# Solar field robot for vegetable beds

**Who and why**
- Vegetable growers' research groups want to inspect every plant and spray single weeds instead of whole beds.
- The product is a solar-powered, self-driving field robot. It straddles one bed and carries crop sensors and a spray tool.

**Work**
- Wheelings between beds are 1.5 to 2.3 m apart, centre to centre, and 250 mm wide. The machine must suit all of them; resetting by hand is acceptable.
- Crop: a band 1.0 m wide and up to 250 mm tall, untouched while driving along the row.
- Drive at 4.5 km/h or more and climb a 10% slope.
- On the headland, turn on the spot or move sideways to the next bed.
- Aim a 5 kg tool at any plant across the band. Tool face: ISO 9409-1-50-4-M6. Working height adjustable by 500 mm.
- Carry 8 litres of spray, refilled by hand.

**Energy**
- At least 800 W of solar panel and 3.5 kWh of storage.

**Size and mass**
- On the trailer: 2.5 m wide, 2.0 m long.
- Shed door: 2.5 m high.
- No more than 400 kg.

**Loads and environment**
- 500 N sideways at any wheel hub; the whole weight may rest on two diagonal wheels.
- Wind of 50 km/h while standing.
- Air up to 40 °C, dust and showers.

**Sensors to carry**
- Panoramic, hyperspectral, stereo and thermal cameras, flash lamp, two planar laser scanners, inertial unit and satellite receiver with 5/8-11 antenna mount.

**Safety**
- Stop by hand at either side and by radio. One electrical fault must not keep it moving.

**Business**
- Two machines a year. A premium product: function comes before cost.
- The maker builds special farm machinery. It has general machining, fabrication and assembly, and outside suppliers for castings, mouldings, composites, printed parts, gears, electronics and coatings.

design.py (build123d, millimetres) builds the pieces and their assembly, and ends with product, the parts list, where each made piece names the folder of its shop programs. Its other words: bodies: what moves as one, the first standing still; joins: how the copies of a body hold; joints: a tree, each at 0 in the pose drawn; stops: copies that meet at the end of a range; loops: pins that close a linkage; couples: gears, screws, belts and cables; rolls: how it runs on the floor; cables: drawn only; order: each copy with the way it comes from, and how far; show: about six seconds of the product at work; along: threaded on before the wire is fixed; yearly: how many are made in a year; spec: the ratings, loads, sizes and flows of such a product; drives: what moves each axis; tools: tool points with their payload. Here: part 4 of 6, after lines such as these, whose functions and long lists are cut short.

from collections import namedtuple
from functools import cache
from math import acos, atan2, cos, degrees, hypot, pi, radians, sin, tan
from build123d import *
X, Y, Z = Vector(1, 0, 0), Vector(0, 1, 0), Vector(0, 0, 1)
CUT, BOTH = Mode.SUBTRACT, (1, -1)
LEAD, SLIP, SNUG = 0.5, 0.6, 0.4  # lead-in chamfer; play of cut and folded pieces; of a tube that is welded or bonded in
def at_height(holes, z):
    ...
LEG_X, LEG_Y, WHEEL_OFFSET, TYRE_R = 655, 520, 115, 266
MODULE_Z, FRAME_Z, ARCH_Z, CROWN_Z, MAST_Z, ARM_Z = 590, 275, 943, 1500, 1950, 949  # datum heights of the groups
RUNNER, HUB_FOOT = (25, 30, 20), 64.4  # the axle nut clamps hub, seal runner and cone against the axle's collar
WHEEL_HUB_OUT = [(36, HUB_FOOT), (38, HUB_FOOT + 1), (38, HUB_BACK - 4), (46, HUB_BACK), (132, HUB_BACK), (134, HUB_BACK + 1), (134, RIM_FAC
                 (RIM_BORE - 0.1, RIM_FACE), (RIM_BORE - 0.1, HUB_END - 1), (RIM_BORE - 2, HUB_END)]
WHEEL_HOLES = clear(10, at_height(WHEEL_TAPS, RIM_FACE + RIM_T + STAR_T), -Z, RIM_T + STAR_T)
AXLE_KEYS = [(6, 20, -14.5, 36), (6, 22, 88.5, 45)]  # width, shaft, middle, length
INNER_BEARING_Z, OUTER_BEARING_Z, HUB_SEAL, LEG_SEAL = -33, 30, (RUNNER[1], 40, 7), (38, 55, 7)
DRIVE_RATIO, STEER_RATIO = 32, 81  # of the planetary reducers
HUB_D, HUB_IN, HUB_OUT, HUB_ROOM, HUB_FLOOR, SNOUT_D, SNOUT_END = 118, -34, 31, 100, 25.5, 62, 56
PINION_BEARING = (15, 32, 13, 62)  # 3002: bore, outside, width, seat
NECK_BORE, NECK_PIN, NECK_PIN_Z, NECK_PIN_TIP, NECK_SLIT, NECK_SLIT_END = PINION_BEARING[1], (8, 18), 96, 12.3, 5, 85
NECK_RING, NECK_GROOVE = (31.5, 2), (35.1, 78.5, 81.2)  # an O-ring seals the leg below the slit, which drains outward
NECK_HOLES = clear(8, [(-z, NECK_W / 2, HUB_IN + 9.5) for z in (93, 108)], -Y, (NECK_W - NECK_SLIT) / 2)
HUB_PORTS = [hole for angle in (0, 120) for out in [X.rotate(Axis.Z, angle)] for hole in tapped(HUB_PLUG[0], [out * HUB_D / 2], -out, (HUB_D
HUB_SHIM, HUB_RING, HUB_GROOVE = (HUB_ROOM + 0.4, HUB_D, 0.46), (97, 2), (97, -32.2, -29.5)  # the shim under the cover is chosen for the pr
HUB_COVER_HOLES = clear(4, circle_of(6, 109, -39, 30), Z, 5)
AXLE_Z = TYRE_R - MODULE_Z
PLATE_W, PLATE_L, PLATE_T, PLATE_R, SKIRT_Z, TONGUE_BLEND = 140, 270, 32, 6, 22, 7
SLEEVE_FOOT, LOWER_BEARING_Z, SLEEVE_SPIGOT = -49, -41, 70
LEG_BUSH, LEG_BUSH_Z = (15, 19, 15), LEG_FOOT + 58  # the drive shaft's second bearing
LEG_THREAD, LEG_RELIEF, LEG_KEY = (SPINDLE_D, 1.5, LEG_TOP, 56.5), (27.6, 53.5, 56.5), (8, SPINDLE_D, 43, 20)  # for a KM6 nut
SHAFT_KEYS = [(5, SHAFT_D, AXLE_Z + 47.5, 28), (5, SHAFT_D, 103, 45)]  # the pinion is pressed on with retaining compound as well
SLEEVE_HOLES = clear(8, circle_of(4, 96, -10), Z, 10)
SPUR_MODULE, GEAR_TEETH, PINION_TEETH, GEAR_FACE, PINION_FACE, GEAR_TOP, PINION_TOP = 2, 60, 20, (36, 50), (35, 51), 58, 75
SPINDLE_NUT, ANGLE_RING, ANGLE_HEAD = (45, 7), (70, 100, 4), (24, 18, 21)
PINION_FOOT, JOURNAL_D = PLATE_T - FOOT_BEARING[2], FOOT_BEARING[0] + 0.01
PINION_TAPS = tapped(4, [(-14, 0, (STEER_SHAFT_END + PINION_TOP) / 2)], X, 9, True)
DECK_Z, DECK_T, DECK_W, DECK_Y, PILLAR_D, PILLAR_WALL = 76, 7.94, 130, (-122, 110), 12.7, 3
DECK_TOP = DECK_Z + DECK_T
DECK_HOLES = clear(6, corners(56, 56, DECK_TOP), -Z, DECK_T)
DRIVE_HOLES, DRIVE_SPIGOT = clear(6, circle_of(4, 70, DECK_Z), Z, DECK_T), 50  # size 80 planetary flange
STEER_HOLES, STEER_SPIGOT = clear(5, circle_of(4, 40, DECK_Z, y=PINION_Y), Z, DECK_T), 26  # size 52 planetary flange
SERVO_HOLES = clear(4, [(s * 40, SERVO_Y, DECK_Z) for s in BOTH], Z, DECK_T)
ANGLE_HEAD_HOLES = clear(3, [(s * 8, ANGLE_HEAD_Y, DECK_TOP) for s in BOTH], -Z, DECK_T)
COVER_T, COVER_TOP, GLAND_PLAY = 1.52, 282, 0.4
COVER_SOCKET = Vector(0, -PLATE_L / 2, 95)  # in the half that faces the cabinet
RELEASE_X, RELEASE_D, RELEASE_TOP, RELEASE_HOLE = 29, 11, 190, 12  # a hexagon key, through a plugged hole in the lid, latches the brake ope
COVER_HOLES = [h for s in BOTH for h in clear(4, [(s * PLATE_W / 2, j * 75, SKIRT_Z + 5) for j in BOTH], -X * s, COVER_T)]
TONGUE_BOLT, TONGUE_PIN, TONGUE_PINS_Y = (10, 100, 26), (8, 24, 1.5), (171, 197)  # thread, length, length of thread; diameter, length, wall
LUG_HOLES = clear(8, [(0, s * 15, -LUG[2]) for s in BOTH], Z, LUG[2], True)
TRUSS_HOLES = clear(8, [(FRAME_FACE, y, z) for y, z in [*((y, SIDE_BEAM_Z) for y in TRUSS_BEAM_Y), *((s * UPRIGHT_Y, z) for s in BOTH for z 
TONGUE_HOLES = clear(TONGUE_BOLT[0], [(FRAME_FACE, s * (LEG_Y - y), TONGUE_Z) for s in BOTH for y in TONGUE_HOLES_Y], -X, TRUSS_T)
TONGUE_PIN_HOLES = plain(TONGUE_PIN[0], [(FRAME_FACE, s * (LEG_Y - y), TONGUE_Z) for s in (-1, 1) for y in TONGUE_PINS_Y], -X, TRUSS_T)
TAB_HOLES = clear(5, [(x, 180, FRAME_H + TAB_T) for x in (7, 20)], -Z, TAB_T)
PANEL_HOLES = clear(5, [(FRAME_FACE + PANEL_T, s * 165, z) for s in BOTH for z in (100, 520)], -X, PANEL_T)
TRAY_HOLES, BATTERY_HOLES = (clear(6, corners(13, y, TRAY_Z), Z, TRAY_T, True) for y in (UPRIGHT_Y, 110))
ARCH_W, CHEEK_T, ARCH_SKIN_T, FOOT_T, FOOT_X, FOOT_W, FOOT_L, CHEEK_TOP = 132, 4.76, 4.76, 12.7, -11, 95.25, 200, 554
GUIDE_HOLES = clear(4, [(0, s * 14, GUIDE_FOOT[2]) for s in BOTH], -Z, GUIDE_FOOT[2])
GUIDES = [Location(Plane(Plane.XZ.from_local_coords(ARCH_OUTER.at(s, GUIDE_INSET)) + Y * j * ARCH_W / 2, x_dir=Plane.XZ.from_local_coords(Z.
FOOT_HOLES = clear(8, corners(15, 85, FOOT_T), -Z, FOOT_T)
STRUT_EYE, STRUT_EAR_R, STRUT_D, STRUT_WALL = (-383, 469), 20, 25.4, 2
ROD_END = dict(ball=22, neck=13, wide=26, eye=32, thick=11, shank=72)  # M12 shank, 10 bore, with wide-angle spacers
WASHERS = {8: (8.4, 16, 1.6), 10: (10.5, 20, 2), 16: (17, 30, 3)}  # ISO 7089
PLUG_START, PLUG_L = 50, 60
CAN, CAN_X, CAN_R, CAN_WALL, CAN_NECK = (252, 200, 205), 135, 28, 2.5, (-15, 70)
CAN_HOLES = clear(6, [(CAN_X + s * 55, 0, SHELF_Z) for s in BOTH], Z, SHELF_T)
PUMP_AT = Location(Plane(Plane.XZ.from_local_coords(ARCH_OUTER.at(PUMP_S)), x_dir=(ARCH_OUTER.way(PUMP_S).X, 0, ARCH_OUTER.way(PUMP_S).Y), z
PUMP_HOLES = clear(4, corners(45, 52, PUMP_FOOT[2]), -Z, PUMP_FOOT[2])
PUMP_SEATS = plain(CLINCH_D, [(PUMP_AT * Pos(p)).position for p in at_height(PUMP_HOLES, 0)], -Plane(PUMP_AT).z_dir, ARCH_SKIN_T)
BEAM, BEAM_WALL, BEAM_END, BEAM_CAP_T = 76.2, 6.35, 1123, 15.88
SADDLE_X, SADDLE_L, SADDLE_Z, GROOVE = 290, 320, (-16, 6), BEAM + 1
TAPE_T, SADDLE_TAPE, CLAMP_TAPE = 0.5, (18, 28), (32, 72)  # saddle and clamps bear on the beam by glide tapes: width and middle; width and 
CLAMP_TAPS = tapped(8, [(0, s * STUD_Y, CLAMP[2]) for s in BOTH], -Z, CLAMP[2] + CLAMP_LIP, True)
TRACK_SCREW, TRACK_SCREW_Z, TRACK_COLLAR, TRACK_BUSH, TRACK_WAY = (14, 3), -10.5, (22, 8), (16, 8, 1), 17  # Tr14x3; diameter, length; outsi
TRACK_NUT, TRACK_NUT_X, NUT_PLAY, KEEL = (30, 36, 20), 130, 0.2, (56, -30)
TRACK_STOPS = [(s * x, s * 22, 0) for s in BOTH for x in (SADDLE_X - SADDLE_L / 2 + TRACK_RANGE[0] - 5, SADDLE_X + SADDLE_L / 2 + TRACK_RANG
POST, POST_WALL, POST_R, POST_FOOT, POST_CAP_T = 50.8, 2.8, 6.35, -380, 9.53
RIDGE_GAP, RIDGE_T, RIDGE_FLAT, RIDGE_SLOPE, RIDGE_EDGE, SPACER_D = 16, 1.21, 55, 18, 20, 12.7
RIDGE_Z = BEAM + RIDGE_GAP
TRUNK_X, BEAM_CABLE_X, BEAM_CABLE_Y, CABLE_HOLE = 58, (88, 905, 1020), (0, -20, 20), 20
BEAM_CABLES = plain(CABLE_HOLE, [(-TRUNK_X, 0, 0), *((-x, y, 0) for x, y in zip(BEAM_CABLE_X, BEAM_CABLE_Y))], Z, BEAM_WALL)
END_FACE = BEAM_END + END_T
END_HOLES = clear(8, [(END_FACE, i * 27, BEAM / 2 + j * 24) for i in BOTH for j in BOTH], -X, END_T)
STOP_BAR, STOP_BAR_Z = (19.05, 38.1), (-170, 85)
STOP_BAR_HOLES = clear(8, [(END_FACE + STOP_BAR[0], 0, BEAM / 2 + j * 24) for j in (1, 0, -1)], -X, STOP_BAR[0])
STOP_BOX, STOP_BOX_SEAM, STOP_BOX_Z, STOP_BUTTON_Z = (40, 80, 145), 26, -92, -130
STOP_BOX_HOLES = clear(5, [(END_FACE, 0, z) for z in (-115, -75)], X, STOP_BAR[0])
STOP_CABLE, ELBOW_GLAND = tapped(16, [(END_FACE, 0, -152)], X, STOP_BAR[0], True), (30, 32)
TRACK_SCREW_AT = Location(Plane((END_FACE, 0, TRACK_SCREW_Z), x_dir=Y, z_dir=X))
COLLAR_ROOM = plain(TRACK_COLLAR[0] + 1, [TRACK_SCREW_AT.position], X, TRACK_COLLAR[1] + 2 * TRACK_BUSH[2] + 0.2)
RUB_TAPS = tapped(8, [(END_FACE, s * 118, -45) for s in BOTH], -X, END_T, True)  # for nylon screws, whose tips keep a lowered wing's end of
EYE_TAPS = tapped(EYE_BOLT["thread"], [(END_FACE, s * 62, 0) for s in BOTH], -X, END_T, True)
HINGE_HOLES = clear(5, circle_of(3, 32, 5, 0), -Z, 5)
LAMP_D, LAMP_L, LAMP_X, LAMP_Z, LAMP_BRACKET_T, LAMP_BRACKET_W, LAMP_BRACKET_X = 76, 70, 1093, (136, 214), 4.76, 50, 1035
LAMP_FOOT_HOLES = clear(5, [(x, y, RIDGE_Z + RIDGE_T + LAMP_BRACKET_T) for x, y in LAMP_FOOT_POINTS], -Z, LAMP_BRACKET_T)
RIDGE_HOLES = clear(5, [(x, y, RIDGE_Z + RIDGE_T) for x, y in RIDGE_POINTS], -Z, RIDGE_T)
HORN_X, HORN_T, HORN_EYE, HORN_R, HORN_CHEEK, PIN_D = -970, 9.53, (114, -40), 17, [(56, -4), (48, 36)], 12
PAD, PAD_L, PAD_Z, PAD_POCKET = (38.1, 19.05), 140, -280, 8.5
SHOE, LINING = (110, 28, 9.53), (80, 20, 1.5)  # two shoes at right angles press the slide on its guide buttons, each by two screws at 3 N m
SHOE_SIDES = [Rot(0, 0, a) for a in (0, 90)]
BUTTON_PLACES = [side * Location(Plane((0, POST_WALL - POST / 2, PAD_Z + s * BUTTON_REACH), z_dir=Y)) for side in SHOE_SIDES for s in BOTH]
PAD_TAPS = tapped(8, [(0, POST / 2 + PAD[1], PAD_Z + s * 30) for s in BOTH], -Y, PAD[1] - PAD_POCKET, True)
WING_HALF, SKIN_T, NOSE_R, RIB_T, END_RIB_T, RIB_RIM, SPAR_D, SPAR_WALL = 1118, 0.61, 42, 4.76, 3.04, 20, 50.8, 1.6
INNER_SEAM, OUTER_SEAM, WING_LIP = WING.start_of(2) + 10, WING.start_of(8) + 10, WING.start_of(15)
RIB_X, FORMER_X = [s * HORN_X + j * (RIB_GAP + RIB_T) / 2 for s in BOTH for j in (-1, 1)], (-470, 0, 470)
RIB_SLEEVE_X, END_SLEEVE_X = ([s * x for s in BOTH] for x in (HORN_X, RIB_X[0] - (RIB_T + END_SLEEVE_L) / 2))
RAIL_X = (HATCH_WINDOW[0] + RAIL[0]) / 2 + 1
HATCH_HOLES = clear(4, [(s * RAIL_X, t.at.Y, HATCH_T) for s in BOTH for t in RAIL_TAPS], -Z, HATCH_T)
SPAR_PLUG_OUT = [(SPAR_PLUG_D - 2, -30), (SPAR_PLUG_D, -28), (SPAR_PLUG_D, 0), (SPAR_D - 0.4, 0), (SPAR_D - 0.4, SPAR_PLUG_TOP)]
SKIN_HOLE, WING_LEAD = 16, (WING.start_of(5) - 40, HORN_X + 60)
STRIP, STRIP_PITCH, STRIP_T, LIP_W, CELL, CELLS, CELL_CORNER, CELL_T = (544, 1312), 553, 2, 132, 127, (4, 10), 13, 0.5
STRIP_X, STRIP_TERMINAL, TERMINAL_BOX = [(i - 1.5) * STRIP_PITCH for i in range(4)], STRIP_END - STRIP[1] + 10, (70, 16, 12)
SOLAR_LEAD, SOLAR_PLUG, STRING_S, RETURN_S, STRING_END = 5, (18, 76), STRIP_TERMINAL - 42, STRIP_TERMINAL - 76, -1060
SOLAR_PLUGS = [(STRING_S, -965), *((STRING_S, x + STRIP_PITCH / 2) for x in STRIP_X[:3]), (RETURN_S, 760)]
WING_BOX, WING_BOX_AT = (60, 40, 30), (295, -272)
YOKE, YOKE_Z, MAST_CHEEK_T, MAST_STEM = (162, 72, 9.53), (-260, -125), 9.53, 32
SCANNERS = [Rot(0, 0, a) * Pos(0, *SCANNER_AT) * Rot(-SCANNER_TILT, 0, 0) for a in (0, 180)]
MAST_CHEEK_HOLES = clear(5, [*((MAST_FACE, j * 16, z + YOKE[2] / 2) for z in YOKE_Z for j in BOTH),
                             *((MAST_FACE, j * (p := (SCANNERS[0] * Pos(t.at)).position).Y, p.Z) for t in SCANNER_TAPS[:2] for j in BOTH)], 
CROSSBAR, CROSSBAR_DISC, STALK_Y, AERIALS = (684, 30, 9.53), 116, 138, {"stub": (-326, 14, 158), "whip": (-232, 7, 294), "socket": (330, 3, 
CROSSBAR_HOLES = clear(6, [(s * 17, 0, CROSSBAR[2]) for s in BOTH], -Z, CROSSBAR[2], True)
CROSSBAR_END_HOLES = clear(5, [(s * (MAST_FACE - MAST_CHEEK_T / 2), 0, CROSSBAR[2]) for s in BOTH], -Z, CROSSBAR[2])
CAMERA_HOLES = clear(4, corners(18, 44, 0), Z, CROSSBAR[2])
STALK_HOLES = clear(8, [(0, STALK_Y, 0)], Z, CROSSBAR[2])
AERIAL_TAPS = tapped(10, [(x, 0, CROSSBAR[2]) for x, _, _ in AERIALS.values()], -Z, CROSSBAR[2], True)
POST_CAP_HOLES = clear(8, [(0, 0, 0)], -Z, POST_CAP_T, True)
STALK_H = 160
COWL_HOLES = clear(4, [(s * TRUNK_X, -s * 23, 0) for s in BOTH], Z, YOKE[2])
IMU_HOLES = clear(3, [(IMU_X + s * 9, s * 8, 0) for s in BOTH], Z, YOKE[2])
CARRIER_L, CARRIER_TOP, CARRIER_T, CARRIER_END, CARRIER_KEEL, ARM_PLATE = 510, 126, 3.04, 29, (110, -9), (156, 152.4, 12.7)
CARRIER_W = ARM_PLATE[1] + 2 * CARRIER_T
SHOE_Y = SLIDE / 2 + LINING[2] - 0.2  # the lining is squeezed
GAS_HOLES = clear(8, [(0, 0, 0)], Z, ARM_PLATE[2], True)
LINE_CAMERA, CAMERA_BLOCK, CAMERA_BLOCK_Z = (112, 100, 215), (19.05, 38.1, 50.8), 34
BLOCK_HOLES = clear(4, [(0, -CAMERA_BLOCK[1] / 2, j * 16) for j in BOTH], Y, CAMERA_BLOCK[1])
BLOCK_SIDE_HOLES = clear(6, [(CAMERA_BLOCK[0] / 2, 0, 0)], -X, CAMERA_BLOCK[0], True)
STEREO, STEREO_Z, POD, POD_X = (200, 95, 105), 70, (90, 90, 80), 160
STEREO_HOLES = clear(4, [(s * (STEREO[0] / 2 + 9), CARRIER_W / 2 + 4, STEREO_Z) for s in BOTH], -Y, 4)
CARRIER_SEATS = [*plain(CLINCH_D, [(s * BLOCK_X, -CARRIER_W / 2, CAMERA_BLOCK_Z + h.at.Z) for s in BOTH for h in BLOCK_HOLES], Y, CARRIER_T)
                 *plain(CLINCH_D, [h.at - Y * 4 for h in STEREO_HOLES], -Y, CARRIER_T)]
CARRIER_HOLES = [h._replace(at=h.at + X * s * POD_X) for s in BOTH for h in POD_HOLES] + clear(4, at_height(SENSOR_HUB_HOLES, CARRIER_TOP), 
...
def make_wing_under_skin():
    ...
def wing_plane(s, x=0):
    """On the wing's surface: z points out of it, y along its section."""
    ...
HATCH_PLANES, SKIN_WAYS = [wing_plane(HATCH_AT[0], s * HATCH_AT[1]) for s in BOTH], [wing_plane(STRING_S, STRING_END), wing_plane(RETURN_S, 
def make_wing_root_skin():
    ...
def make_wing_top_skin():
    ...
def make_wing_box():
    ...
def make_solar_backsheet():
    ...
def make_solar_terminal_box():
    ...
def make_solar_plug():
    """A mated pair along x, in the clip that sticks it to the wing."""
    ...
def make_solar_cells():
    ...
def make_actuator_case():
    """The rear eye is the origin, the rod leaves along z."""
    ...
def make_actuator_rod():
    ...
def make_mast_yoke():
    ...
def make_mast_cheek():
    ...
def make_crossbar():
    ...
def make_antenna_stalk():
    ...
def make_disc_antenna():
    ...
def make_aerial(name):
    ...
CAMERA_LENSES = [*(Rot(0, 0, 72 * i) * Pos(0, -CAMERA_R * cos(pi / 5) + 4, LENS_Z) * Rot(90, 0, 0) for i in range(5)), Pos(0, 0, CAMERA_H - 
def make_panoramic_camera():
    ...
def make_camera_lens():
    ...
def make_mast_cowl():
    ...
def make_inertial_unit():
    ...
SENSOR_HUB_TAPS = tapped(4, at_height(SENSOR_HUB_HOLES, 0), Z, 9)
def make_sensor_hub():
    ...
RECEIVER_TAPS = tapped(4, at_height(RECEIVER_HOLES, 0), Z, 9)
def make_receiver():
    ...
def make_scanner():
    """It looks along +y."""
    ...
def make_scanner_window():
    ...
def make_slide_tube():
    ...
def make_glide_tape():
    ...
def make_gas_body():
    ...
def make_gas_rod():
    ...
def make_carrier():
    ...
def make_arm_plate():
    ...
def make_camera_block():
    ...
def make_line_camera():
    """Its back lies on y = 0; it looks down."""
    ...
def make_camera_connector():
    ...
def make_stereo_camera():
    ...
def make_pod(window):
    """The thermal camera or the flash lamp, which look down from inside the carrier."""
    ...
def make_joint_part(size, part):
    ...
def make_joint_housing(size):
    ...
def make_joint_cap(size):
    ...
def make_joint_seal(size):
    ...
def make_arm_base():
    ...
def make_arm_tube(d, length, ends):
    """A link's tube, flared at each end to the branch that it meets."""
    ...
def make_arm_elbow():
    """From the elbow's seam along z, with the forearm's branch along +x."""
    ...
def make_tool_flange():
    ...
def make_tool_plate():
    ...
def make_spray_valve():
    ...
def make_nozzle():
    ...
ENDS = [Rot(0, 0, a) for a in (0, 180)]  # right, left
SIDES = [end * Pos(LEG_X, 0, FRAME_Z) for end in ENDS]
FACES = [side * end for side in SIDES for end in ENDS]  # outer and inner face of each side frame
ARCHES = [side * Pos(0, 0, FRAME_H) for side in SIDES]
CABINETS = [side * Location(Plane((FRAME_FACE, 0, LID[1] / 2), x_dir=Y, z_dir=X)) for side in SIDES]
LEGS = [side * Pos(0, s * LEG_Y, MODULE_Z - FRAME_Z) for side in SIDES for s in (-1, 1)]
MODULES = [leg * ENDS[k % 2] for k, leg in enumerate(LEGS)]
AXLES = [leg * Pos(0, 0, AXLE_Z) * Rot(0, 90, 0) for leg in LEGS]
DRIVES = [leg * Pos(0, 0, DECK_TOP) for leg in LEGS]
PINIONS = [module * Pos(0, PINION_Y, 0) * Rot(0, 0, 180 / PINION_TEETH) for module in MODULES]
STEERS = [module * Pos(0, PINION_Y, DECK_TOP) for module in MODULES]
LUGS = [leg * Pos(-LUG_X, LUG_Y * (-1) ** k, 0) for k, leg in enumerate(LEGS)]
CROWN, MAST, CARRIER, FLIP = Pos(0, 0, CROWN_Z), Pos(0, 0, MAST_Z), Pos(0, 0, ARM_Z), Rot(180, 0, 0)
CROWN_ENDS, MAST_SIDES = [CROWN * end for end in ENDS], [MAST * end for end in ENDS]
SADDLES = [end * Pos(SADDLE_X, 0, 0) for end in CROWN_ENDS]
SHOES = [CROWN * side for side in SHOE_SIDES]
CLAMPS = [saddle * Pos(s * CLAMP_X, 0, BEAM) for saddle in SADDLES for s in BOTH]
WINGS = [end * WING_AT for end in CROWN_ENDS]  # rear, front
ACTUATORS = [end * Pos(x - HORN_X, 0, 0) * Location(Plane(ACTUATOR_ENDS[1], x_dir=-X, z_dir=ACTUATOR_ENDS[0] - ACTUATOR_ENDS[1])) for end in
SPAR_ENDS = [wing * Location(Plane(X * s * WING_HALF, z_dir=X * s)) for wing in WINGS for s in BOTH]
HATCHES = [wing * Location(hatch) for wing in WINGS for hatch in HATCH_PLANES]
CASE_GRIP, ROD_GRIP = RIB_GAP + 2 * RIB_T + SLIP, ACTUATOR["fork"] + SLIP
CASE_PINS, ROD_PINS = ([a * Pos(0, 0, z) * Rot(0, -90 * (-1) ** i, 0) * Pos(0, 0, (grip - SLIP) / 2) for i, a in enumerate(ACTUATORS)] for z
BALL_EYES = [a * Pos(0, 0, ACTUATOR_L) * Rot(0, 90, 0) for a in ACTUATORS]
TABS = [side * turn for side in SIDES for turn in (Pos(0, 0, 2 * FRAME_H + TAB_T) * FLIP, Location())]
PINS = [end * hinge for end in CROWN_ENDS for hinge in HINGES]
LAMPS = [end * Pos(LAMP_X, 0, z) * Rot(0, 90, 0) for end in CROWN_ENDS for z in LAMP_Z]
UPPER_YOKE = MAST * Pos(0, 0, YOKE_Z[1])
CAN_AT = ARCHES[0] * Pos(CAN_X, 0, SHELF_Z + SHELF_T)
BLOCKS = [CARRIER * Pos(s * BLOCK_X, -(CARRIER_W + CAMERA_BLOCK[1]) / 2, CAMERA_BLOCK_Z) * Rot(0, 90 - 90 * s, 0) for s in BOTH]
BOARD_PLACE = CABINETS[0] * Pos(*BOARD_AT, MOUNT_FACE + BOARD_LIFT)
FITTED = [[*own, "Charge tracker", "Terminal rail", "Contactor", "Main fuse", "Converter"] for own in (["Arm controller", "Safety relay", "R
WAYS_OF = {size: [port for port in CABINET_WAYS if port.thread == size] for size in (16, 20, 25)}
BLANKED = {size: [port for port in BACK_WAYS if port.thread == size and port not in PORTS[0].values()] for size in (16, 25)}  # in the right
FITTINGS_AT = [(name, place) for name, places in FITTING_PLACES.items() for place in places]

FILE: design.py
SCREW_ENDS, MODULE_SOCKET = [end * TRACK_SCREW_AT for end in CROWN_ENDS], ENDS[1] * Location(Plane(COVER_SOCKET, x_dir=X, z_dir=-Y))
SENSOR_HUBS = [MAST * Pos(0, 0, YOKE_Z[0] + YOKE[2]), CARRIER * Pos(0, 0, CARRIER_TOP - CARRIER_T) * FLIP]
WING_BOXES = [wing * Location(Plane((RIB_X[1] + RIB_T / 2, *WING_BOX_AT), x_dir=Y, z_dir=X)) for wing in WINGS]


def along(at, way, across=None):
    return Location(Plane(at, z_dir=way, x_dir=across))


def strut_eyes(s):
    """Each rod end's place (z along the strut, x through its eye) and its pin's (z from the work outward)."""
    low, high = strut_ends(s)
    way = (high - low).normalized()
    return [(along(at, toward, pin - toward * pin.dot(toward)), along(at, pin)) for at, toward, pin in ((low, way, -X), (high, -way, Y * s))]


EYES, BALLS = ([side * pair[i] for side in SIDES for s in (-1, 1) for pair in strut_eyes(s)] for i in (0, 1))

# The arm's joints: the origin is on the seam, z points into the housing, x along its branch.
UPPER_WAY = Vector(0, sin(radians(UPPER_LEAN)), -cos(radians(UPPER_LEAN)))
FORE_WAY, TOOL_WAY = (Vector(0, -cos(radians(a)), sin(radians(a))) for a in (FOREARM_RISE, TOOL_RISE))
WRIST_WAY = TOOL_WAY.cross(X)
SHOULDER = Vector(-JOINT[3]["branch"], 0, ARM_Z - SHOULDER_DROP)
ELBOW = SHOULDER + UPPER_WAY * UPPER_ARM
WRIST = ELBOW + FORE_WAY * FOREARM + X * (JOINT[3]["branch"] - FOREARM_X - JOINT[1]["middle"])
WRIST_2 = WRIST - X * JOINT[1]["branch"] + WRIST_WAY * JOINT[1]["middle"]
WRIST_3 = WRIST_2 + WRIST_WAY * JOINT[1]["branch"] + TOOL_WAY * JOINT[1]["middle"]
BIG_JOINTS = [along((0, 0, ARM_Z - BASE_H), -Z, -X), along(SHOULDER, -X, UPPER_WAY), along(ELBOW, -X, -UPPER_WAY)]
SMALL_JOINTS = [along(WRIST, X, -FORE_WAY), along(WRIST_2, -WRIST_WAY, X), along(WRIST_3, -TOOL_WAY, -WRIST_WAY)]
ELBOW_AT, FLANGE_AT = along(ELBOW, X, FORE_WAY), along(WRIST_3, TOOL_WAY, WRIST_WAY)
TOOL_AT = FLANGE_AT * Pos(0, 0, FLANGE_L)

SCREWS = {  # stainless, set with medium thread locker
    "Hub screw": "ISO4762 M4x12", "Neck screw": "ISO4762 M8x45", "Wheel bolt": "ISO4017 M10x20", "Sleeve screw": "ISO4762 M8x30", "Lug screw": "ISO10642 M8x50", "Deck screw": "ISO4762 M6x70",
    "Drive screw": "ISO4762 M6x20", "Steer screw": "ISO4762 M5x16", "Servo screw": "ISO4762 M4x16", "Read head screw": "ISO4762 M3x16", "Pinion set screw": "ISO4026 M4x8",
    "Cover screw": "ISO7380 M4x8", "Truss screw": "ISO10642 M8x20", "Tray screw": "ISO10642 M6x25", "Battery screw": "ISO10642 M6x25", "Panel screw": "ISO7380 M5x10",
    "Tab screw": "ISO7380 M5x12", "Cabinet screw": "ISO4762 M6x20", "Lid screw": "ISO7380 M4x10", "Unit screw": "ISO4762 M4x8", "Board screw": "ISO4762 M3x6", "Foot screw": "ISO4762 M8x30",
    "Strut pin": "ISO4762 M10x45", "Guide screw": "ISO7380 M4x8", "Fitting screw": "ISO7380 M4x8", "Pump screw": "ISO4762 M4x12", "Clamp stud": "ROD M8x120", "Track stop": "ISO4762 M6x8",
    "End screw": "ISO7380 M8x25", "Stop bar screw": "ISO4762 M8x45", "Stop box screw": "ISO4762 M5x30", "Hinge screw": "ISO7380 M5x12", "Ridge screw": "ISO7380 M5x25",
    "Lamp foot screw": "ISO4762 M5x30", "Lift clamp screw": "ISO4017 M8x25", "Hatch screw": "ISO7380 M4x8", "Crossbar screw": "ISO10642 M6x20",
    "Cheek top screw": "ISO4762 M5x20", "Mast screw": "ISO7380 M5x20", "Camera screw": "ISO4762 M4x16", "Stalk screw": "ISO4762 M8x25", "Cowl screw": "ISO4762 M4x16", "Mast hub screw": "ISO4762 M4x16",
    "Receiver screw": "ISO4762 M4x16", "Inertial screw": "ISO4762 M3x16", "Pod screw": "ISO7380 M4x10", "Block screw": "ISO4762 M4x45", "Line camera screw": "ISO10642 M6x30", "Stereo screw": "ISO4762 M4x10",
    "Arm screw": "ISO4762 M8x20", "Tool screw": "ISO4762 M6x16", "Gas top screw": "ISO10642 M8x20", "Gas foot screw": "ISO10642 M8x25"}


def put(piece, groups, *places):
    """The piece at each place in each group."""
    return [group * place * piece for group in groups for place in places or [Location()]]


def screws(name, groups, holes, lift=0):
    return put(make_screw(SCREWS[name]), groups, *(along(h.at - h.along * lift, -h.along) for h in holes))


def clinch_nuts(groups, holes):
    """On the far side of the sheet."""
    return put(make_clinch_nut(), groups, *(along(h.at + h.along * h.depth, h.along) for h in holes))


def unit(name):
    return put(make_unit(name), [cabinet for cabinet, names in zip(CABINETS, FITTED) if name in names])


def sockets(circuit):
    return [cabinet * along(ports[circuit].at, ports[circuit].out) * make_cable_socket(circuit) for cabinet, ports in zip(CABINETS, PORTS) if circuit in ports]


def lock_nuts(name, size):
    return put(make_nut(name), CABINETS, *(along(at - out * CABINET_T, -out, Y if out.X else X) for at, out, _ in WAYS_OF[size]))


def fitting(name):
    return put(make_fitting(name), CABINETS, *FITTING_PLACES[name])


if __name__ == "__main__":
    assembly = Compound(children=[
        *put(make_tyre(), AXLES, Pos(0, 0, WHEEL_OFFSET)),  # Tyre
        *put(make_rim(), AXLES, Pos(0, 0, WHEEL_OFFSET)),  # Rim
        *put(make_wheel_star(), AXLES),  # Wheel star
        *screws("Wheel bolt", AXLES, WHEEL_HOLES),  # Wheel bolt
        *put(make_wheel_hub(), AXLES),  # Wheel hub
        *put(make_ring(*WASHERS[16]), AXLES, Pos(0, 0, WHEEL_HUB_OUT[-1][1])),  # Axle washer
        *put(make_nut("ISO7040 M16"), AXLES, Pos(0, 0, WHEEL_HUB_OUT[-1][1] + WASHERS[16][2])),  # Axle nut
        *put(make_axle(), AXLES),  # Axle
        *put(make_key(*AXLE_KEYS[0]), AXLES, Location(key_plane(*AXLE_KEYS[0][:3]))),  # Axle key
        *put(make_key(*AXLE_KEYS[1]), AXLES, Location(key_plane(*AXLE_KEYS[1][:3]))),  # Hub key
        *put(make_crown_wheel(), AXLES, FLIP),  # Crown wheel
        *put(make_taper("32004", "cone"), AXLES, Pos(0, 0, INNER_BEARING_Z) * FLIP),  # Inboard cone
        *put(make_taper("32004", "cup"), AXLES, Pos(0, 0, INNER_BEARING_Z) * FLIP),  # Inboard cup
        *put(make_taper("32005", "cone"), AXLES, Pos(0, 0, OUTER_BEARING_Z)),  # Outboard cone
        *put(make_taper("32005", "cup"), AXLES, Pos(0, 0, OUTER_BEARING_Z)),  # Outboard cup
        *put(make_ring(*RUNNER), AXLES, Pos(0, 0, HUB_FOOT - RUNNER[2])),  # Seal runner
        *put(make_lip_seal(*HUB_SEAL), AXLES, Pos(0, 0, SNOUT_END) * FLIP),  # Axle seal
        *put(make_hub_housing(), AXLES),  # Hub housing
        *put(make_hub_cover(), AXLES),  # Hub cover
        *put(make_hub_shim(), AXLES),  # Hub shim
        *put(make_o_ring(*HUB_RING), AXLES, Pos(0, 0, sum(HUB_GROOVE[1:]) / 2)),  # Hub O-ring
        *put(make_o_ring(*NECK_RING), LEGS, Pos(0, 0, AXLE_Z + sum(NECK_GROOVE[1:]) / 2)),  # Neck O-ring
        *put(make_hub_plug(), AXLES, along(HUB_PORTS[0].at + HUB_PORTS[0].along * LEAD, -HUB_PORTS[0].along)),  # Drain plug
        *put(make_hub_plug(True), AXLES, along(HUB_PORTS[1].at, -HUB_PORTS[1].along)),  # Vent plug
        *screws("Hub screw", AXLES, HUB_COVER_HOLES),  # Hub screw
        *put(make_bevel_pinion(), LEGS, Pos(0, 0, AXLE_Z)),  # Bevel pinion
        *put(make_pinion_bearing("inner"), LEGS, Pos(0, 0, AXLE_Z + PINION_BEARING[3])),  # Pinion bearing inner
        *put(make_pinion_bearing("outer"), LEGS, Pos(0, 0, AXLE_Z + PINION_BEARING[3])),  # Pinion bearing outer
        *put(make_drive_shaft(), LEGS),  # Drive shaft
        *put(make_key(*SHAFT_KEYS[0]), LEGS, Location(key_plane(*SHAFT_KEYS[0][:3]))),  # Pinion key
        *put(make_key(*SHAFT_KEYS[1]), LEGS, Location(key_plane(*SHAFT_KEYS[1][:3]))),  # Reducer key
        *put(make_leg(), LEGS),  # Leg
        *put(make_ring(*LEG_BUSH), LEGS, Pos(0, 0, LEG_BUSH_Z - LEG_BUSH[2])),  # Leg bush
        *put(make_ring(0, *NECK_PIN), AXLES, Pos(-NECK_PIN_Z, 0, NECK_PIN_TIP)),  # Neck pin
        *screws("Neck screw", AXLES, NECK_HOLES),  # Neck screw
        *put(make_key(*LEG_KEY), LEGS, Location(key_plane(*LEG_KEY[:3]))),  # Leg key
        *put(make_taper("32006", "cone"), LEGS, Pos(0, 0, LOWER_BEARING_Z), Pos(0, 0, PLATE_T) * FLIP),  # Spindle cone
        *put(make_taper("32006", "cup"), LEGS, Pos(0, 0, LOWER_BEARING_Z), Pos(0, 0, PLATE_T) * FLIP),  # Spindle cup
        *put(make_lip_seal(*LEG_SEAL), LEGS, Pos(0, 0, SLEEVE_FOOT)),  # Leg seal
        *put(make_steering_gear(), LEGS),  # Steering gear
        *put(make_ring(*ANGLE_RING), LEGS, Pos(0, 0, GEAR_FACE[1])),  # Angle ring
        *put(make_spindle_nut(), LEGS, Pos(0, 0, GEAR_TOP)),  # Spindle nut
        *put(make_steering_sleeve(), MODULES),  # Steering sleeve
        *screws("Sleeve screw", MODULES, SLEEVE_HOLES),  # Sleeve screw
        *put(make_module_plate(), MODULES),  # Module plate
        *put(make_strut_lug(), LUGS),  # Strut lug
        *screws("Lug screw", LUGS, LUG_HOLES),  # Lug screw
        *put(make_deck_pillar(), MODULES, *map(Pos, at_height(DECK_HOLES, PLATE_T))),  # Deck pillar
        *put(make_motor_deck(), MODULES),  # Motor deck
        *screws("Deck screw", MODULES, DECK_HOLES),  # Deck screw
        *put(make_drive("reducer"), DRIVES),  # Drive reducer
        *put(make_drive("carrier"), DRIVES),  # Drive carrier
        *put(make_drive("stator"), DRIVES),  # Drive stator
        *put(make_drive("rotor"), DRIVES),  # Drive rotor
        *put(make_drive("brake"), MODULES, Pos(0, 0, DECK_TOP)),  # Drive brake
        *put(make_drive("encoder"), DRIVES),  # Drive encoder
        *screws("Drive screw", MODULES, DRIVE_HOLES),  # Drive screw
        *put(make_steer("reducer"), STEERS),  # Steer reducer
        *put(make_steer("carrier"), PINIONS, Pos(0, 0, DECK_TOP)),  # Steer carrier
        *put(make_steer("stator"), STEERS),  # Steer stator
        *put(make_steer("rotor"), STEERS),  # Steer rotor
        *put(make_steer("encoder"), STEERS),  # Steer encoder
        *screws("Steer screw", MODULES, STEER_HOLES),  # Steer screw
        *put(make_steering_pinion(), PINIONS),  # Steering pinion
        *put(make_foot_bearing("inner"), PINIONS, Pos(0, 0, PINION_FOOT)),  # Foot bearing inner
        *put(make_foot_bearing("outer"), PINIONS, Pos(0, 0, PINION_FOOT)),  # Foot bearing outer
        *screws("Pinion set screw", PINIONS, PINION_TAPS),  # Pinion set screw
        *put(make_angle_head(), MODULES, Pos(0, 0, DECK_Z)),  # Read head
        *screws("Read head screw", MODULES, ANGLE_HEAD_HOLES),  # Read head screw
        *put(make_servo_drive(), MODULES, Pos(0, 0, DECK_TOP)),  # Servo drive
        *screws("Servo screw", MODULES, SERVO_HOLES),  # Servo screw
        *put(make_cover_half(), MODULES),  # Motor cover half
        *put(make_cover_back(), MODULES, ENDS[1]),  # Motor cover back
        *put(make_cable_socket("module"), MODULES, MODULE_SOCKET),  # Module socket
        *put(make_nut("lock nut M25"), MODULES, MODULE_SOCKET * Pos(0, 0, -COVER_T) * FLIP),  # Socket nut
        *put(make_cover_lid(), MODULES, Pos(0, 0, COVER_TOP - COVER_T)),  # Motor cover lid
        *put(make_lid_plug(), MODULES, Pos(RELEASE_X, 0, COVER_TOP)),  # Lid plug
        *screws("Cover screw", MODULES, COVER_HOLES),  # Cover screw

        *put(make_side_truss(), FACES),  # Side truss
        *screws("Truss screw", FACES, TRUSS_HOLES),  # Truss screw
        *put(make_spring_pin(), SIDES, *(along(h.at - X * LEAD, X, Z) for h in TONGUE_PIN_HOLES)),  # Tongue pin
        *put(make_screw(f"ISO4017 M{TONGUE_BOLT[0]}x{TONGUE_BOLT[1]}"), SIDES, *(along(h.at + X * WASHERS[10][2], X) for h in TONGUE_HOLES)),  # Tongue bolt
        *put(make_ring(*WASHERS[10]), FACES, *(along(h.at, X) for h in TONGUE_HOLES)),  # Tongue washer
        *put(make_nut("ISO7040 M10"), FACES[1::2], *(along(h.at + X * WASHERS[10][2], X) for h in TONGUE_HOLES)),  # Tongue nut
        *put(make_side_beam(), SIDES),  # Side beam
        *put(make_cabinet_tab(), TABS),  # Cabinet tab
        *screws("Tab screw", SIDES, [h._replace(at=Vector(h.at.X, s * h.at.Y, h.at.Z)) for s in (-1, 1) for h in TAB_HOLES]),  # Tab screw
        *put(make_upright(), FACES),  # Upright
        *put(make_battery_tray(), SIDES),  # Battery tray
        *screws("Tray screw", SIDES, TRAY_HOLES),  # Tray screw
        *put(make_battery(), SIDES),  # Battery
        *screws("Battery screw", SIDES, BATTERY_HOLES),  # Battery screw
        *put(make_battery_panel(), FACES[1::2]),  # Battery panel
        *screws("Panel screw", FACES[1::2], PANEL_HOLES),  # Panel screw
        *put(make_cabinet(), CABINETS),  # Cabinet
        *put(make_cabinet_gusset(), CABINETS, *GUSSETS),  # Cabinet gusset
        *put(make_ring(*LID_POST), CABINETS, *(gusset * Pos(GUSSET_IN, GUSSET_IN, 0) for gusset in GUSSETS)),  # Lid standoff
        *put(make_gland(), CABINETS, *(along(at, out) for at, out, _ in GLANDS)),  # Cabinet gland
        *put(make_cable_socket("module"), CABINETS, *(along(at, out, Y) for at, out, _ in MODULE_PORTS)),  # Cabinet socket
        *sockets("arm"),  # Arm socket
        *sockets("link"),  # Link socket
        *sockets("conduit"),  # Conduit socket
        *sockets("firewire"),  # Firewire socket
        *sockets("wing"),  # Wing socket
        *sockets("stop"),  # Stop socket
        *sockets("pump"),  # Pump socket
        *sockets("mast"),  # Mast socket
        *sockets("network"),  # Network socket
        *sockets("trigger"),  # Trigger socket
        *sockets("radio"),  # Radio socket
        *put(make_blanking_plug(16), CABINETS[:1], *(along(at, out) for at, out, _ in BLANKED[16])),  # Blanking plug
        *put(make_blanking_plug(25), CABINETS[:1], *(along(at, out) for at, out, _ in BLANKED[25])),  # Wide blanking plug
        *lock_nuts("ISO4035 M16x1.5", 16),  # Gland nut
        *lock_nuts("lock nut M20", 20),  # Wing socket nut
        *lock_nuts("lock nut M25", 25),  # Wide socket nut
        *clinch_nuts(CABINETS, FITTING_SEATS),  # Fitting nut
        *fitting("Filter fan"),  # Filter fan
        *fitting("Isolator"),  # Isolator
        *fitting("Charge socket"),  # Charge socket
        *fitting("Air outlet"),  # Air outlet
        *[screw for cabinet in CABINETS for name, place in FITTINGS_AT for screw in screws("Fitting screw", [cabinet * place], FITTING_HOLES[name])],  # Fitting screw
        *put(make_plate_spacer(), CABINETS, *map(Pos, at_height(MOUNT_HOLES, CABINET_T))),  # Plate spacer
        *put(make_electronics_plate(), CABINETS),  # Electronics plate
        *screws("Cabinet screw", CABINETS, MOUNT_HOLES),  # Cabinet screw
        *unit("Arm controller"),  # Arm controller
        *unit("Computer"),  # Computer
        *unit("Charge tracker"),  # Charge tracker
        *unit("Terminal rail"),  # Terminal rail
        *unit("Contactor"),  # Contactor
        *unit("Main fuse"),  # Main fuse
        *unit("Converter"),  # Converter
        *unit("Network switch"),  # Network switch
        *unit("Safety relay"),  # Safety relay
        *unit("Relay module"),  # Relay module
        *unit("Radio stop"),  # Radio stop
        *[screw for cabinet, names in zip(CABINETS, FITTED) for name in names for screw in screws("Unit screw", [cabinet], UNIT_HOLES[name])],  # Unit screw
        *put(make_ring(3, STANDOFF_D, STANDOFF_L), CABINETS[:1], *(Pos(x, y, z - MOUNT_T) for x, y, z in STANDOFF_POINTS)),  # Standoff
        BOARD_PLACE * make_stop_board(),  # Stop board-1
        *screws("Board screw", [BOARD_PLACE], BOARD_HOLES),  # Board screw
        *put(make_cabinet_lid(), CABINETS),  # Cabinet lid
        *put(make_lid_gasket(), CABINETS, Pos(0, 0, LID_FACE - CABINET_T)),  # Lid gasket
        *screws("Lid screw", CABINETS, LID_HOLES),  # Lid screw

        *put(make_arch_foot(), ARCHES),  # Arch foot
        *screws("Foot screw", ARCHES, FOOT_HOLES),  # Foot screw
        *put(make_arch_cheek(), ARCHES, *(Pos(0, s * (ARCH_W - CHEEK_T) / 2, 0) for s in BOTH)),  # Arch cheek
        *put(make_arch_outer_skin(), ARCHES),  # Arch outer skin
        *clinch_nuts(ARCHES, PUMP_SEATS),  # Pump nut
        *put(make_arch_inner_skin(), ARCHES),  # Arch inner skin
        *put(make_strut_boss(), ARCHES, along((STRUT_EYE[0], 0, STRUT_EYE[1]), Y)),  # Strut boss
        *put(make_shelf(), ARCHES),  # Shelf
        *put(make_cable_guide(), ARCHES, *GUIDES),  # Cable guide
        *screws("Guide screw", [arch * guide for arch in ARCHES for guide in GUIDES], GUIDE_HOLES),  # Guide screw
        *put(make_saddle(), SADDLES),  # Saddle
        *put(make_tape(SADDLE_L, SADDLE_TAPE[0]), SADDLES, *(Pos(0, s * SADDLE_TAPE[1], -TAPE_T) for s in BOTH)),  # Saddle tape
        *put(make_track_nut(), SADDLES, Pos(TRACK_NUT_X, 0, TRACK_SCREW_Z)),  # Track nut
        *put(make_track_screw(), SCREW_ENDS),  # Track screw
        *put(make_track_bush(), SCREW_ENDS),  # Track bush
        *put(make_ring(TRACK_SCREW[0], TRACK_COLLAR[0], TRACK_BUSH[2]), SCREW_ENDS, Pos(0, 0, COLLAR_ROOM[0].depth - TRACK_BUSH[2])),  # Thrust washer
        *put(make_track_clamp(), CLAMPS),  # Track clamp
        *put(make_tape(*CLAMP_TAPE), CLAMPS),  # Clamp tape
        *screws("Clamp stud", CLAMPS, CLAMP_TAPS),  # Clamp stud
        *put(make_ring(*WASHERS[8]), CLAMPS, *(Pos(p) * FLIP for p in at_height(CLAMP_TAPS, SADDLE_Z[0] - BEAM))),  # Clamp washer
        *put(make_nut("ISO7040 M8"), CLAMPS, *(Pos(p) * FLIP for p in at_height(CLAMP_TAPS, SADDLE_Z[0] - BEAM - WASHERS[8][2]))),  # Clamp nut
        *put(make_strut_tube(), EYES[::2], Pos(0, 0, PLUG_START + PLUG_L)),  # Strut tube
        *put(make_strut_plug(), EYES, Pos(0, 0, PLUG_START)),  # Strut plug
        *put(make_nut("ISO4035 M12"), EYES, Pos(0, 0, PLUG_START) * FLIP),  # Rod end nut
        *put(make_rod_end(), EYES),  # Rod end
        *put(make_rod_end_ball(), BALLS),  # Rod end ball
        *put(make_ring(*WASHERS[10]), BALLS, Pos(0, 0, -ROD_END["wide"] / 2) * FLIP),  # Strut washer
        *put(make_screw(SCREWS["Strut pin"]), BALLS, Pos(0, 0, ROD_END["wide"] / 2)),  # Strut pin
        CAN_AT * make_can(),  # Spray can-1
        CAN_AT * Pos(CAN_NECK[0], 0, CAN[2]) * make_can_cap(),  # Can cap-1
        *put(make_thumb_screw(), ARCHES[:1], *(along(h.at, -h.along) for h in CAN_HOLES)),  # Can screw
        ARCHES[0] * PUMP_AT * make_pump(),  # Pump-1
        *screws("Pump screw", [ARCHES[0] * PUMP_AT], PUMP_HOLES),  # Pump screw

        CROWN * make_crown_beam(),  # Crown beam-1
        *put(make_beam_doubler(), CROWN_ENDS),  # Beam doubler
        *put(make_beam_cap(), CROWN_ENDS),  # Beam cap
        *put(make_end_shim(), CROWN_ENDS),  # End shim
        *put(make_screw(SCREWS["Track stop"]), [CROWN], *(Pos(p) * FLIP for p in TRACK_STOPS)),  # Track stop
        *put(make_grommet(CABLE_HOLE, BEAM_WALL + 1), [CROWN], *(Pos(h.at) for h in BEAM_CABLES)),  # Beam grommet
        CROWN * make_post(),  # Post-1
        MAST * make_post_cap(),  # Post cap-1

        *put(make_clamp_pad(), SHOES),  # Clamp pad
        *put(make_guide_button(), [CROWN], *BUTTON_PLACES),  # Guide button
        *put(make_clamp_shoe(), SHOES),  # Clamp shoe
        *put(make_shoe_lining(), SHOES),  # Shoe lining
        *screws("Lift clamp screw", SHOES, PAD_TAPS, SHOE_Y + SHOE[2] + 25 - POST / 2 - PAD[1]),  # Lift clamp screw
        *put(make_nut("ISO4035 M8"), SHOES, *(along(h.at, Y) for h in PAD_TAPS)),  # Lift clamp nut
        CARRIER * make_gas_body(),  # Gas spring body-1
        CARRIER * make_gas_rod(),  # Gas spring rod-1
        *screws("Gas top screw", [MAST], POST_CAP_HOLES),  # Gas top screw
        *screws("Gas foot screw", [CARRIER], GAS_HOLES),  # Gas foot screw
        *put(make_horn(), CROWN_ENDS, Pos(HORN_X, 0, 0)),  # Horn
        *put(make_ball_eye("ring"), BALL_EYES),  # Horn bearing
        *put(make_ball_eye("ball"), BALL_EYES),  # Horn ball
        *put(make_end_plate(), CROWN_ENDS),  # End plate
        *screws("End screw", CROWN_ENDS, END_HOLES),  # End screw
        *put(make_screw("ISO7380 M8x12"), CROWN_ENDS, *(along(h.at, X) for h in RUB_TAPS)),  # Rub screw
        *put(make_eye_bolt(), CROWN_ENDS, *(along(h.at, X, Z) for h in EYE_TAPS)),  # Eye bolt
        *put(make_hinge_pin(), PINS),  # Hinge pin
        *screws("Hinge screw", PINS, HINGE_HOLES),  # Hinge screw
        *put(make_stop_bar(), CROWN_ENDS),  # Stop bar
        *screws("Stop bar screw", CROWN_ENDS, STOP_BAR_HOLES),  # Stop bar screw
        *put(make_stop_box(), CROWN_ENDS, Pos(END_FACE + STOP_BAR[0], 0, 0)),  # Stop box
        *put(make_stop_button(), CROWN_ENDS, along((END_FACE + STOP_BAR[0] + STOP_BOX[0] + 8, 0, STOP_BUTTON_Z), X)),  # Stop button
        *screws("Stop box screw", CROWN_ENDS, STOP_BOX_HOLES),  # Stop box screw
        *put(make_elbow_gland(), CROWN_ENDS, along(STOP_CABLE[0].at, -X, Z)),  # Stop gland
        *put(make_ridge_spacer(), CROWN_ENDS, *map(Pos, at_height(RIDGE_HOLES, BEAM))),  # Ridge spacer
        *put(make_ridge_cover(), CROWN_ENDS),  # Ridge cover
        CROWN * Pos(-TRUNK_X, 0, RIDGE_Z + RIDGE_T) * FLIP * make_grommet(CABLE_HOLE, RIDGE_T + RIDGE_GAP + BEAM_WALL + 1),  # Ridge grommet-1
        *screws("Ridge screw", CROWN_ENDS, RIDGE_HOLES[:1]),  # Ridge screw
        *put(make_lamp_bracket(), CROWN_ENDS),  # Lamp bracket
        *screws("Lamp foot screw", CROWN_ENDS, LAMP_FOOT_HOLES),  # Lamp foot screw
        *put(make_lamp(), LAMPS),  # Lamp
        *put(make_lamp_glass(), LAMPS, Pos(0, 0, LAMP_L)),  # Lamp glass
        *put(make_lamp_cap(), LAMPS, Pos(0, 0, -LAMP_BRACKET_T)),  # Lamp cap

        *put(make_wing_spar(), WINGS, Rot(0, 90, 0)),  # Wing spar
        *put(make_wing_rib(), WINGS, *(Pos(x, 0, 0) for x in RIB_X)),  # Wing rib
        *put(make_wing_former(), WINGS, *(Pos(x, 0, 0) for x in FORMER_X)),  # Wing former
        *put(make_rib_sleeve(), WINGS, *(along(X * x, X) for x in RIB_SLEEVE_X)),  # Rib sleeve
        *put(make_end_sleeve(), WINGS, *(along(X * x, X) for x in END_SLEEVE_X)),  # End sleeve
        *put(make_wing_end(), WINGS, *(Pos(s * (WING_HALF - END_RIB_T / 2), 0, 0) for s in BOTH)),  # Wing end
        *put(make_spar_plug(), SPAR_ENDS),  # Spar plug
        *put(make_hinge_bush(), SPAR_ENDS, Pos(0, 0, SPAR_PLUG_OUT[-1][1])),  # Hinge bush
        *put(make_wing_strap(), WINGS, *(Location(wing_plane(seam).offset(-SKIN_T)) for seam in (INNER_SEAM, OUTER_SEAM))),  # Wing strap
        *put(make_wing_root_skin(), WINGS),  # Wing root skin
        *put(make_wing_under_skin(), WINGS),  # Wing under skin
        *put(make_grommet(SKIN_HOLE, SKIN_T, SOLAR_LEAD), WINGS, *(Location(p.offset(-SKIN_T)) for p in SKIN_WAYS[:2])),  # Solar grommet
        *put(make_grommet(SKIN_HOLE, SKIN_T), WINGS, Location(SKIN_WAYS[2].offset(-SKIN_T))),  # Skin grommet
        *put(make_hatch_rail(), HATCHES, *(Pos(s * RAIL_X, 0, -SKIN_T) for s in BOTH)),  # Hatch rail
        *put(make_hatch(), HATCHES),  # Hatch
        *screws("Hatch screw", HATCHES, HATCH_HOLES),  # Hatch screw
        *put(make_wing_top_skin(), WINGS),  # Wing top skin
        *put(make_solar_backsheet(), WINGS, *(Pos(x, 0, 0) for x in STRIP_X)),  # Solar backsheet
        *put(make_solar_cells(), WINGS, *(Pos(x, 0, 0) for x in STRIP_X)),  # Solar cells
        *put(make_solar_terminal_box(), WINGS, *(Location(wing_plane(STRIP_TERMINAL, x).offset(STRIP_T)) for x in STRIP_X)),  # Solar terminal box
        *put(make_solar_plug(), WINGS, *(Location(wing_plane(*at)) for at in SOLAR_PLUGS)),  # Solar plug
        *put(make_wing_box(), WING_BOXES),  # Wing junction box
        *put(make_actuator_case(), ACTUATORS),  # Actuator case
        *put(make_actuator_rod(), ACTUATORS),  # Actuator rod
        *put(make_clevis_pin(CASE_GRIP), CASE_PINS),  # Case pin
        *put(make_clip(), CASE_PINS, Pos(0, 0, -CASE_GRIP - CLIP[2]) * Rot(0, 0, -90)),  # Case clip
        *put(make_clevis_pin(ROD_GRIP), ROD_PINS),  # Rod pin
        *put(make_clip(), ROD_PINS, Pos(0, 0, -ROD_GRIP - CLIP[2]) * Rot(0, 0, -90)),  # Rod clip

        *put(make_mast_yoke(), [MAST], *(Pos(0, 0, z) for z in YOKE_Z)),  # Mast yoke
        *put(make_grommet(CABLE_HOLE, YOKE[2]), [MAST], *(Pos(-TRUNK_X, 0, z) for z in YOKE_Z)),  # Yoke grommet
        *put(make_sensor_hub(), SENSOR_HUBS),  # Sensor hub
        *screws("Mast hub screw", SENSOR_HUBS[:1], SENSOR_HUB_TAPS, YOKE[2]),  # Mast hub screw
        SENSOR_HUBS[0] * make_receiver(),  # Receiver-1
        *screws("Receiver screw", SENSOR_HUBS[:1], RECEIVER_TAPS, YOKE[2]),  # Receiver screw
        UPPER_YOKE * Pos(0, 0, YOKE[2]) * make_inertial_unit(),  # Inertial unit-1
        *screws("Inertial screw", [UPPER_YOKE], IMU_HOLES),  # Inertial screw
        UPPER_YOKE * Pos(0, 0, YOKE[2]) * make_mast_cowl(),  # Mast cowl-1
        *put(make_ring(4, 5, -6), [UPPER_YOKE], *(Pos(p) * FLIP for p in at_height(COWL_HOLES, YOKE[2]))),  # Cowl insert
        *screws("Cowl screw", [UPPER_YOKE], COWL_HOLES),  # Cowl screw
        *put(make_mast_cheek(), MAST_SIDES),  # Mast cheek
        *screws("Mast screw", MAST_SIDES, MAST_CHEEK_HOLES),  # Mast screw
        *put(make_scanner(), [MAST], *SCANNERS),  # Laser scanner
        *put(make_scanner_window(), [MAST], *SCANNERS),  # Scanner window
        MAST * make_crossbar(),  # Crossbar-1
        *screws("Crossbar screw", [MAST], CROSSBAR_HOLES),  # Crossbar screw
        *screws("Cheek top screw", [MAST], CROSSBAR_END_HOLES),  # Cheek top screw
        MAST * Pos(0, 0, CROSSBAR[2]) * make_panoramic_camera(),  # Panoramic camera-1
        *put(make_camera_lens(), [MAST * Pos(0, 0, CROSSBAR[2])], *CAMERA_LENSES),  # Camera lens
        *screws("Camera screw", [MAST], CAMERA_HOLES),  # Camera screw
        MAST * Pos(0, STALK_Y, CROSSBAR[2]) * make_antenna_stalk(),  # Antenna stalk-1
        *screws("Stalk screw", [MAST], STALK_HOLES),  # Stalk screw
        MAST * Pos(0, STALK_Y, CROSSBAR[2] + STALK_H) * make_disc_antenna(),  # Disc antenna-1
        MAST * Pos(AERIAL_TAPS[0].at) * make_aerial("stub"),  # Stub aerial-1
        MAST * Pos(AERIAL_TAPS[1].at) * make_aerial("whip"),  # Whip aerial-1
        MAST * Pos(AERIAL_TAPS[2].at) * make_aerial("socket"),  # Aerial socket-1

        CARRIER * make_slide_tube(),  # Slide tube-1
        *put(make_glide_tape(), [CARRIER], *SHOE_SIDES),  # Glide tape
        CARRIER * make_carrier(),  # Carrier-1
        *put(make_grommet(CARRIER_CABLES[0].d, CARRIER_T + 1), [CARRIER], *(Pos(h.at) * FLIP for h in CARRIER_CABLES[:2])),  # Loop grommet
        *put(make_grommet(CARRIER_CABLES[2].d, CARRIER_T + 1), [CARRIER], *(Pos(h.at) * FLIP for h in CARRIER_CABLES[2:])),  # Lead grommet
        *clinch_nuts([CARRIER], CARRIER_SEATS),  # Carrier nut
        CARRIER * make_arm_plate(),  # Arm plate-1
        CARRIER * Pos(-POD_X, 0, CARRIER_TOP - CARRIER_T) * make_pod(40),  # Thermal camera-1
        CARRIER * Pos(POD_X, 0, CARRIER_TOP - CARRIER_T) * make_pod(76),  # Flash lamp-1
        *screws("Pod screw", [CARRIER], CARRIER_HOLES),  # Pod screw
        *put(make_camera_block(), BLOCKS),  # Camera block
        *screws("Block screw", BLOCKS, BLOCK_HOLES),  # Block screw
        CARRIER * Pos(0, -CARRIER_W / 2, 0) * make_line_camera(),  # Line camera-1
        CARRIER * Pos(CONNECTOR[0], -(CARRIER_W + LINE_CAMERA[1]) / 2, LINE_CAMERA[2]) * make_camera_connector(),  # Camera connector-1
        *screws("Line camera screw", BLOCKS, BLOCK_SIDE_HOLES),  # Line camera screw
        CARRIER * make_stereo_camera(),  # Stereo camera-1
        *screws("Stereo screw", [CARRIER], STEREO_HOLES),  # Stereo screw

        CARRIER * make_arm_base(),  # Arm base-1
        *screws("Arm screw", [CARRIER], BASE_HOLES),  # Arm screw
        *put(make_joint_housing(3), BIG_JOINTS),  # Large joint housing
        *put(make_joint_cap(3), BIG_JOINTS),  # Large joint cap
        *put(make_joint_seal(3), BIG_JOINTS),  # Large joint seal
        *put(make_joint_part(3, "gear"), BIG_JOINTS),  # Large circular spline
        *put(make_joint_part(3, "output"), BIG_JOINTS),  # Large flexspline
        *put(make_joint_part(3, "stator"), BIG_JOINTS),  # Large joint stator
        *put(make_joint_part(3, "rotor"), BIG_JOINTS),  # Large joint rotor
        *put(make_joint_part(3, "brake"), BIG_JOINTS),  # Large joint brake
        *put(make_joint_part(3, "encoder"), BIG_JOINTS),  # Large joint encoder
        *put(make_joint_part(3, "board"), BIG_JOINTS),  # Large joint driver
        *put(make_joint_housing(1), SMALL_JOINTS),  # Small joint housing
        *put(make_joint_cap(1), SMALL_JOINTS),  # Small joint cap
        *put(make_joint_seal(1), SMALL_JOINTS),  # Small joint seal
        *put(make_joint_part(1, "gear"), SMALL_JOINTS),  # Small circular spline
        *put(make_joint_part(1, "output"), SMALL_JOINTS),  # Small flexspline
        *put(make_joint_part(1, "stator"), SMALL_JOINTS),  # Small joint stator
        *put(make_joint_part(1, "rotor"), SMALL_JOINTS),  # Small joint rotor
        *put(make_joint_part(1, "brake"), SMALL_JOINTS),  # Small joint brake
        *put(make_joint_part(1, "encoder"), SMALL_JOINTS),  # Small joint encoder
        *put(make_joint_part(1, "board"), SMALL_JOINTS),  # Small joint driver
        BIG_JOINTS[1] * along((JOINT[3]["branch"], 0, JOINT[3]["middle"]), X) * make_arm_tube(UPPER_TUBE_D, UPPER_ARM - 2 * JOINT[3]["branch"], [JOINT[3]["d"] - 6] * 2),  # Upper arm tube-1
        ELBOW_AT * make_arm_elbow(),  # Arm elbow-1
        ELBOW_AT * along((ELBOW_BRANCH, 0, JOINT[3]["branch"] - FOREARM_X), X) * make_arm_tube(FORE_TUBE_D, FOREARM - ELBOW_BRANCH - JOINT[1]["branch"], [FORE_TUBE_D + 8, JOINT[1]["d"] - 6]),  # Forearm tube-1
        FLANGE_AT * make_tool_flange(),  # Tool flange-1
        TOOL_AT * make_tool_plate(),  # Tool plate-1
        *screws("Tool screw", [TOOL_AT], TOOL_HOLES),  # Tool screw
        TOOL_AT * Pos(0, 0, TOOL_BOSS) * make_spray_valve(),  # Spray valve-1
        TOOL_AT * Pos(0, 0, TOOL_BOSS + VALVE_L) * make_nozzle(),  # Nozzle-1
    ])


# ================================================================ the product
AL, SHEET, BRIGHT, BLACK, RED, GREY = "aluminium 6061-T6", "aluminium 5052-H32", "aluminium", "black paint", "#d8202f paint", "#b4b7b9 paint"
DRIVE = f"brushless servo motor 48 V 400 W 3300 rpm with {DRIVE_RATIO}:1 planetary reducer, keyed hollow output, encoder, and spring brake with a latching, monitored hand release"
STEER = f"brushless servo motor 48 V 150 W 7000 rpm with {STEER_RATIO}:1 planetary reducer, keyed output and encoder"
UR5 = "UR5 six-axis arm 48 V, each joint a servo motor with a 101:1 strain wave reducer"
WHEEL, LINEAR = "ATV wheel 10 x 5.5, 4 x 110, with tubeless tyre 21 x 7-10", "self-locking linear actuator 48 V 5000 N, IP66, with synchronising CAN drive, safe torque off, limit switches and Hall sensor"
GAS_SPRING = "tension gas spring 28/10, 600 stroke, 290 N, with end damping and M8 ends"
SOLAR, CAN_NAME = "flexible solar panel 120 W 22 V, 40 cells, with terminal box and plug leads", "10 litre can with moulded-in inserts, vented cap, pick-up and self-closing hose coupling"
STOP_STATION, BALL_BEARING = "emergency stop station, two NC contacts and a reset button, IP65", "spherical plain bearing GE12, stainless, PTFE-lined"


def made(material, finish, *names, **words):
    return {name: {"folder": name.lower().replace(" ", "_"), "material": material, "finish": finish, **words} for name in names}


def bought(name, material, finish, grams, threads=None):
    return {"bought": name, "material": material, "finish": finish, "grams": grams, **({"threads": threads} if threads else {})}
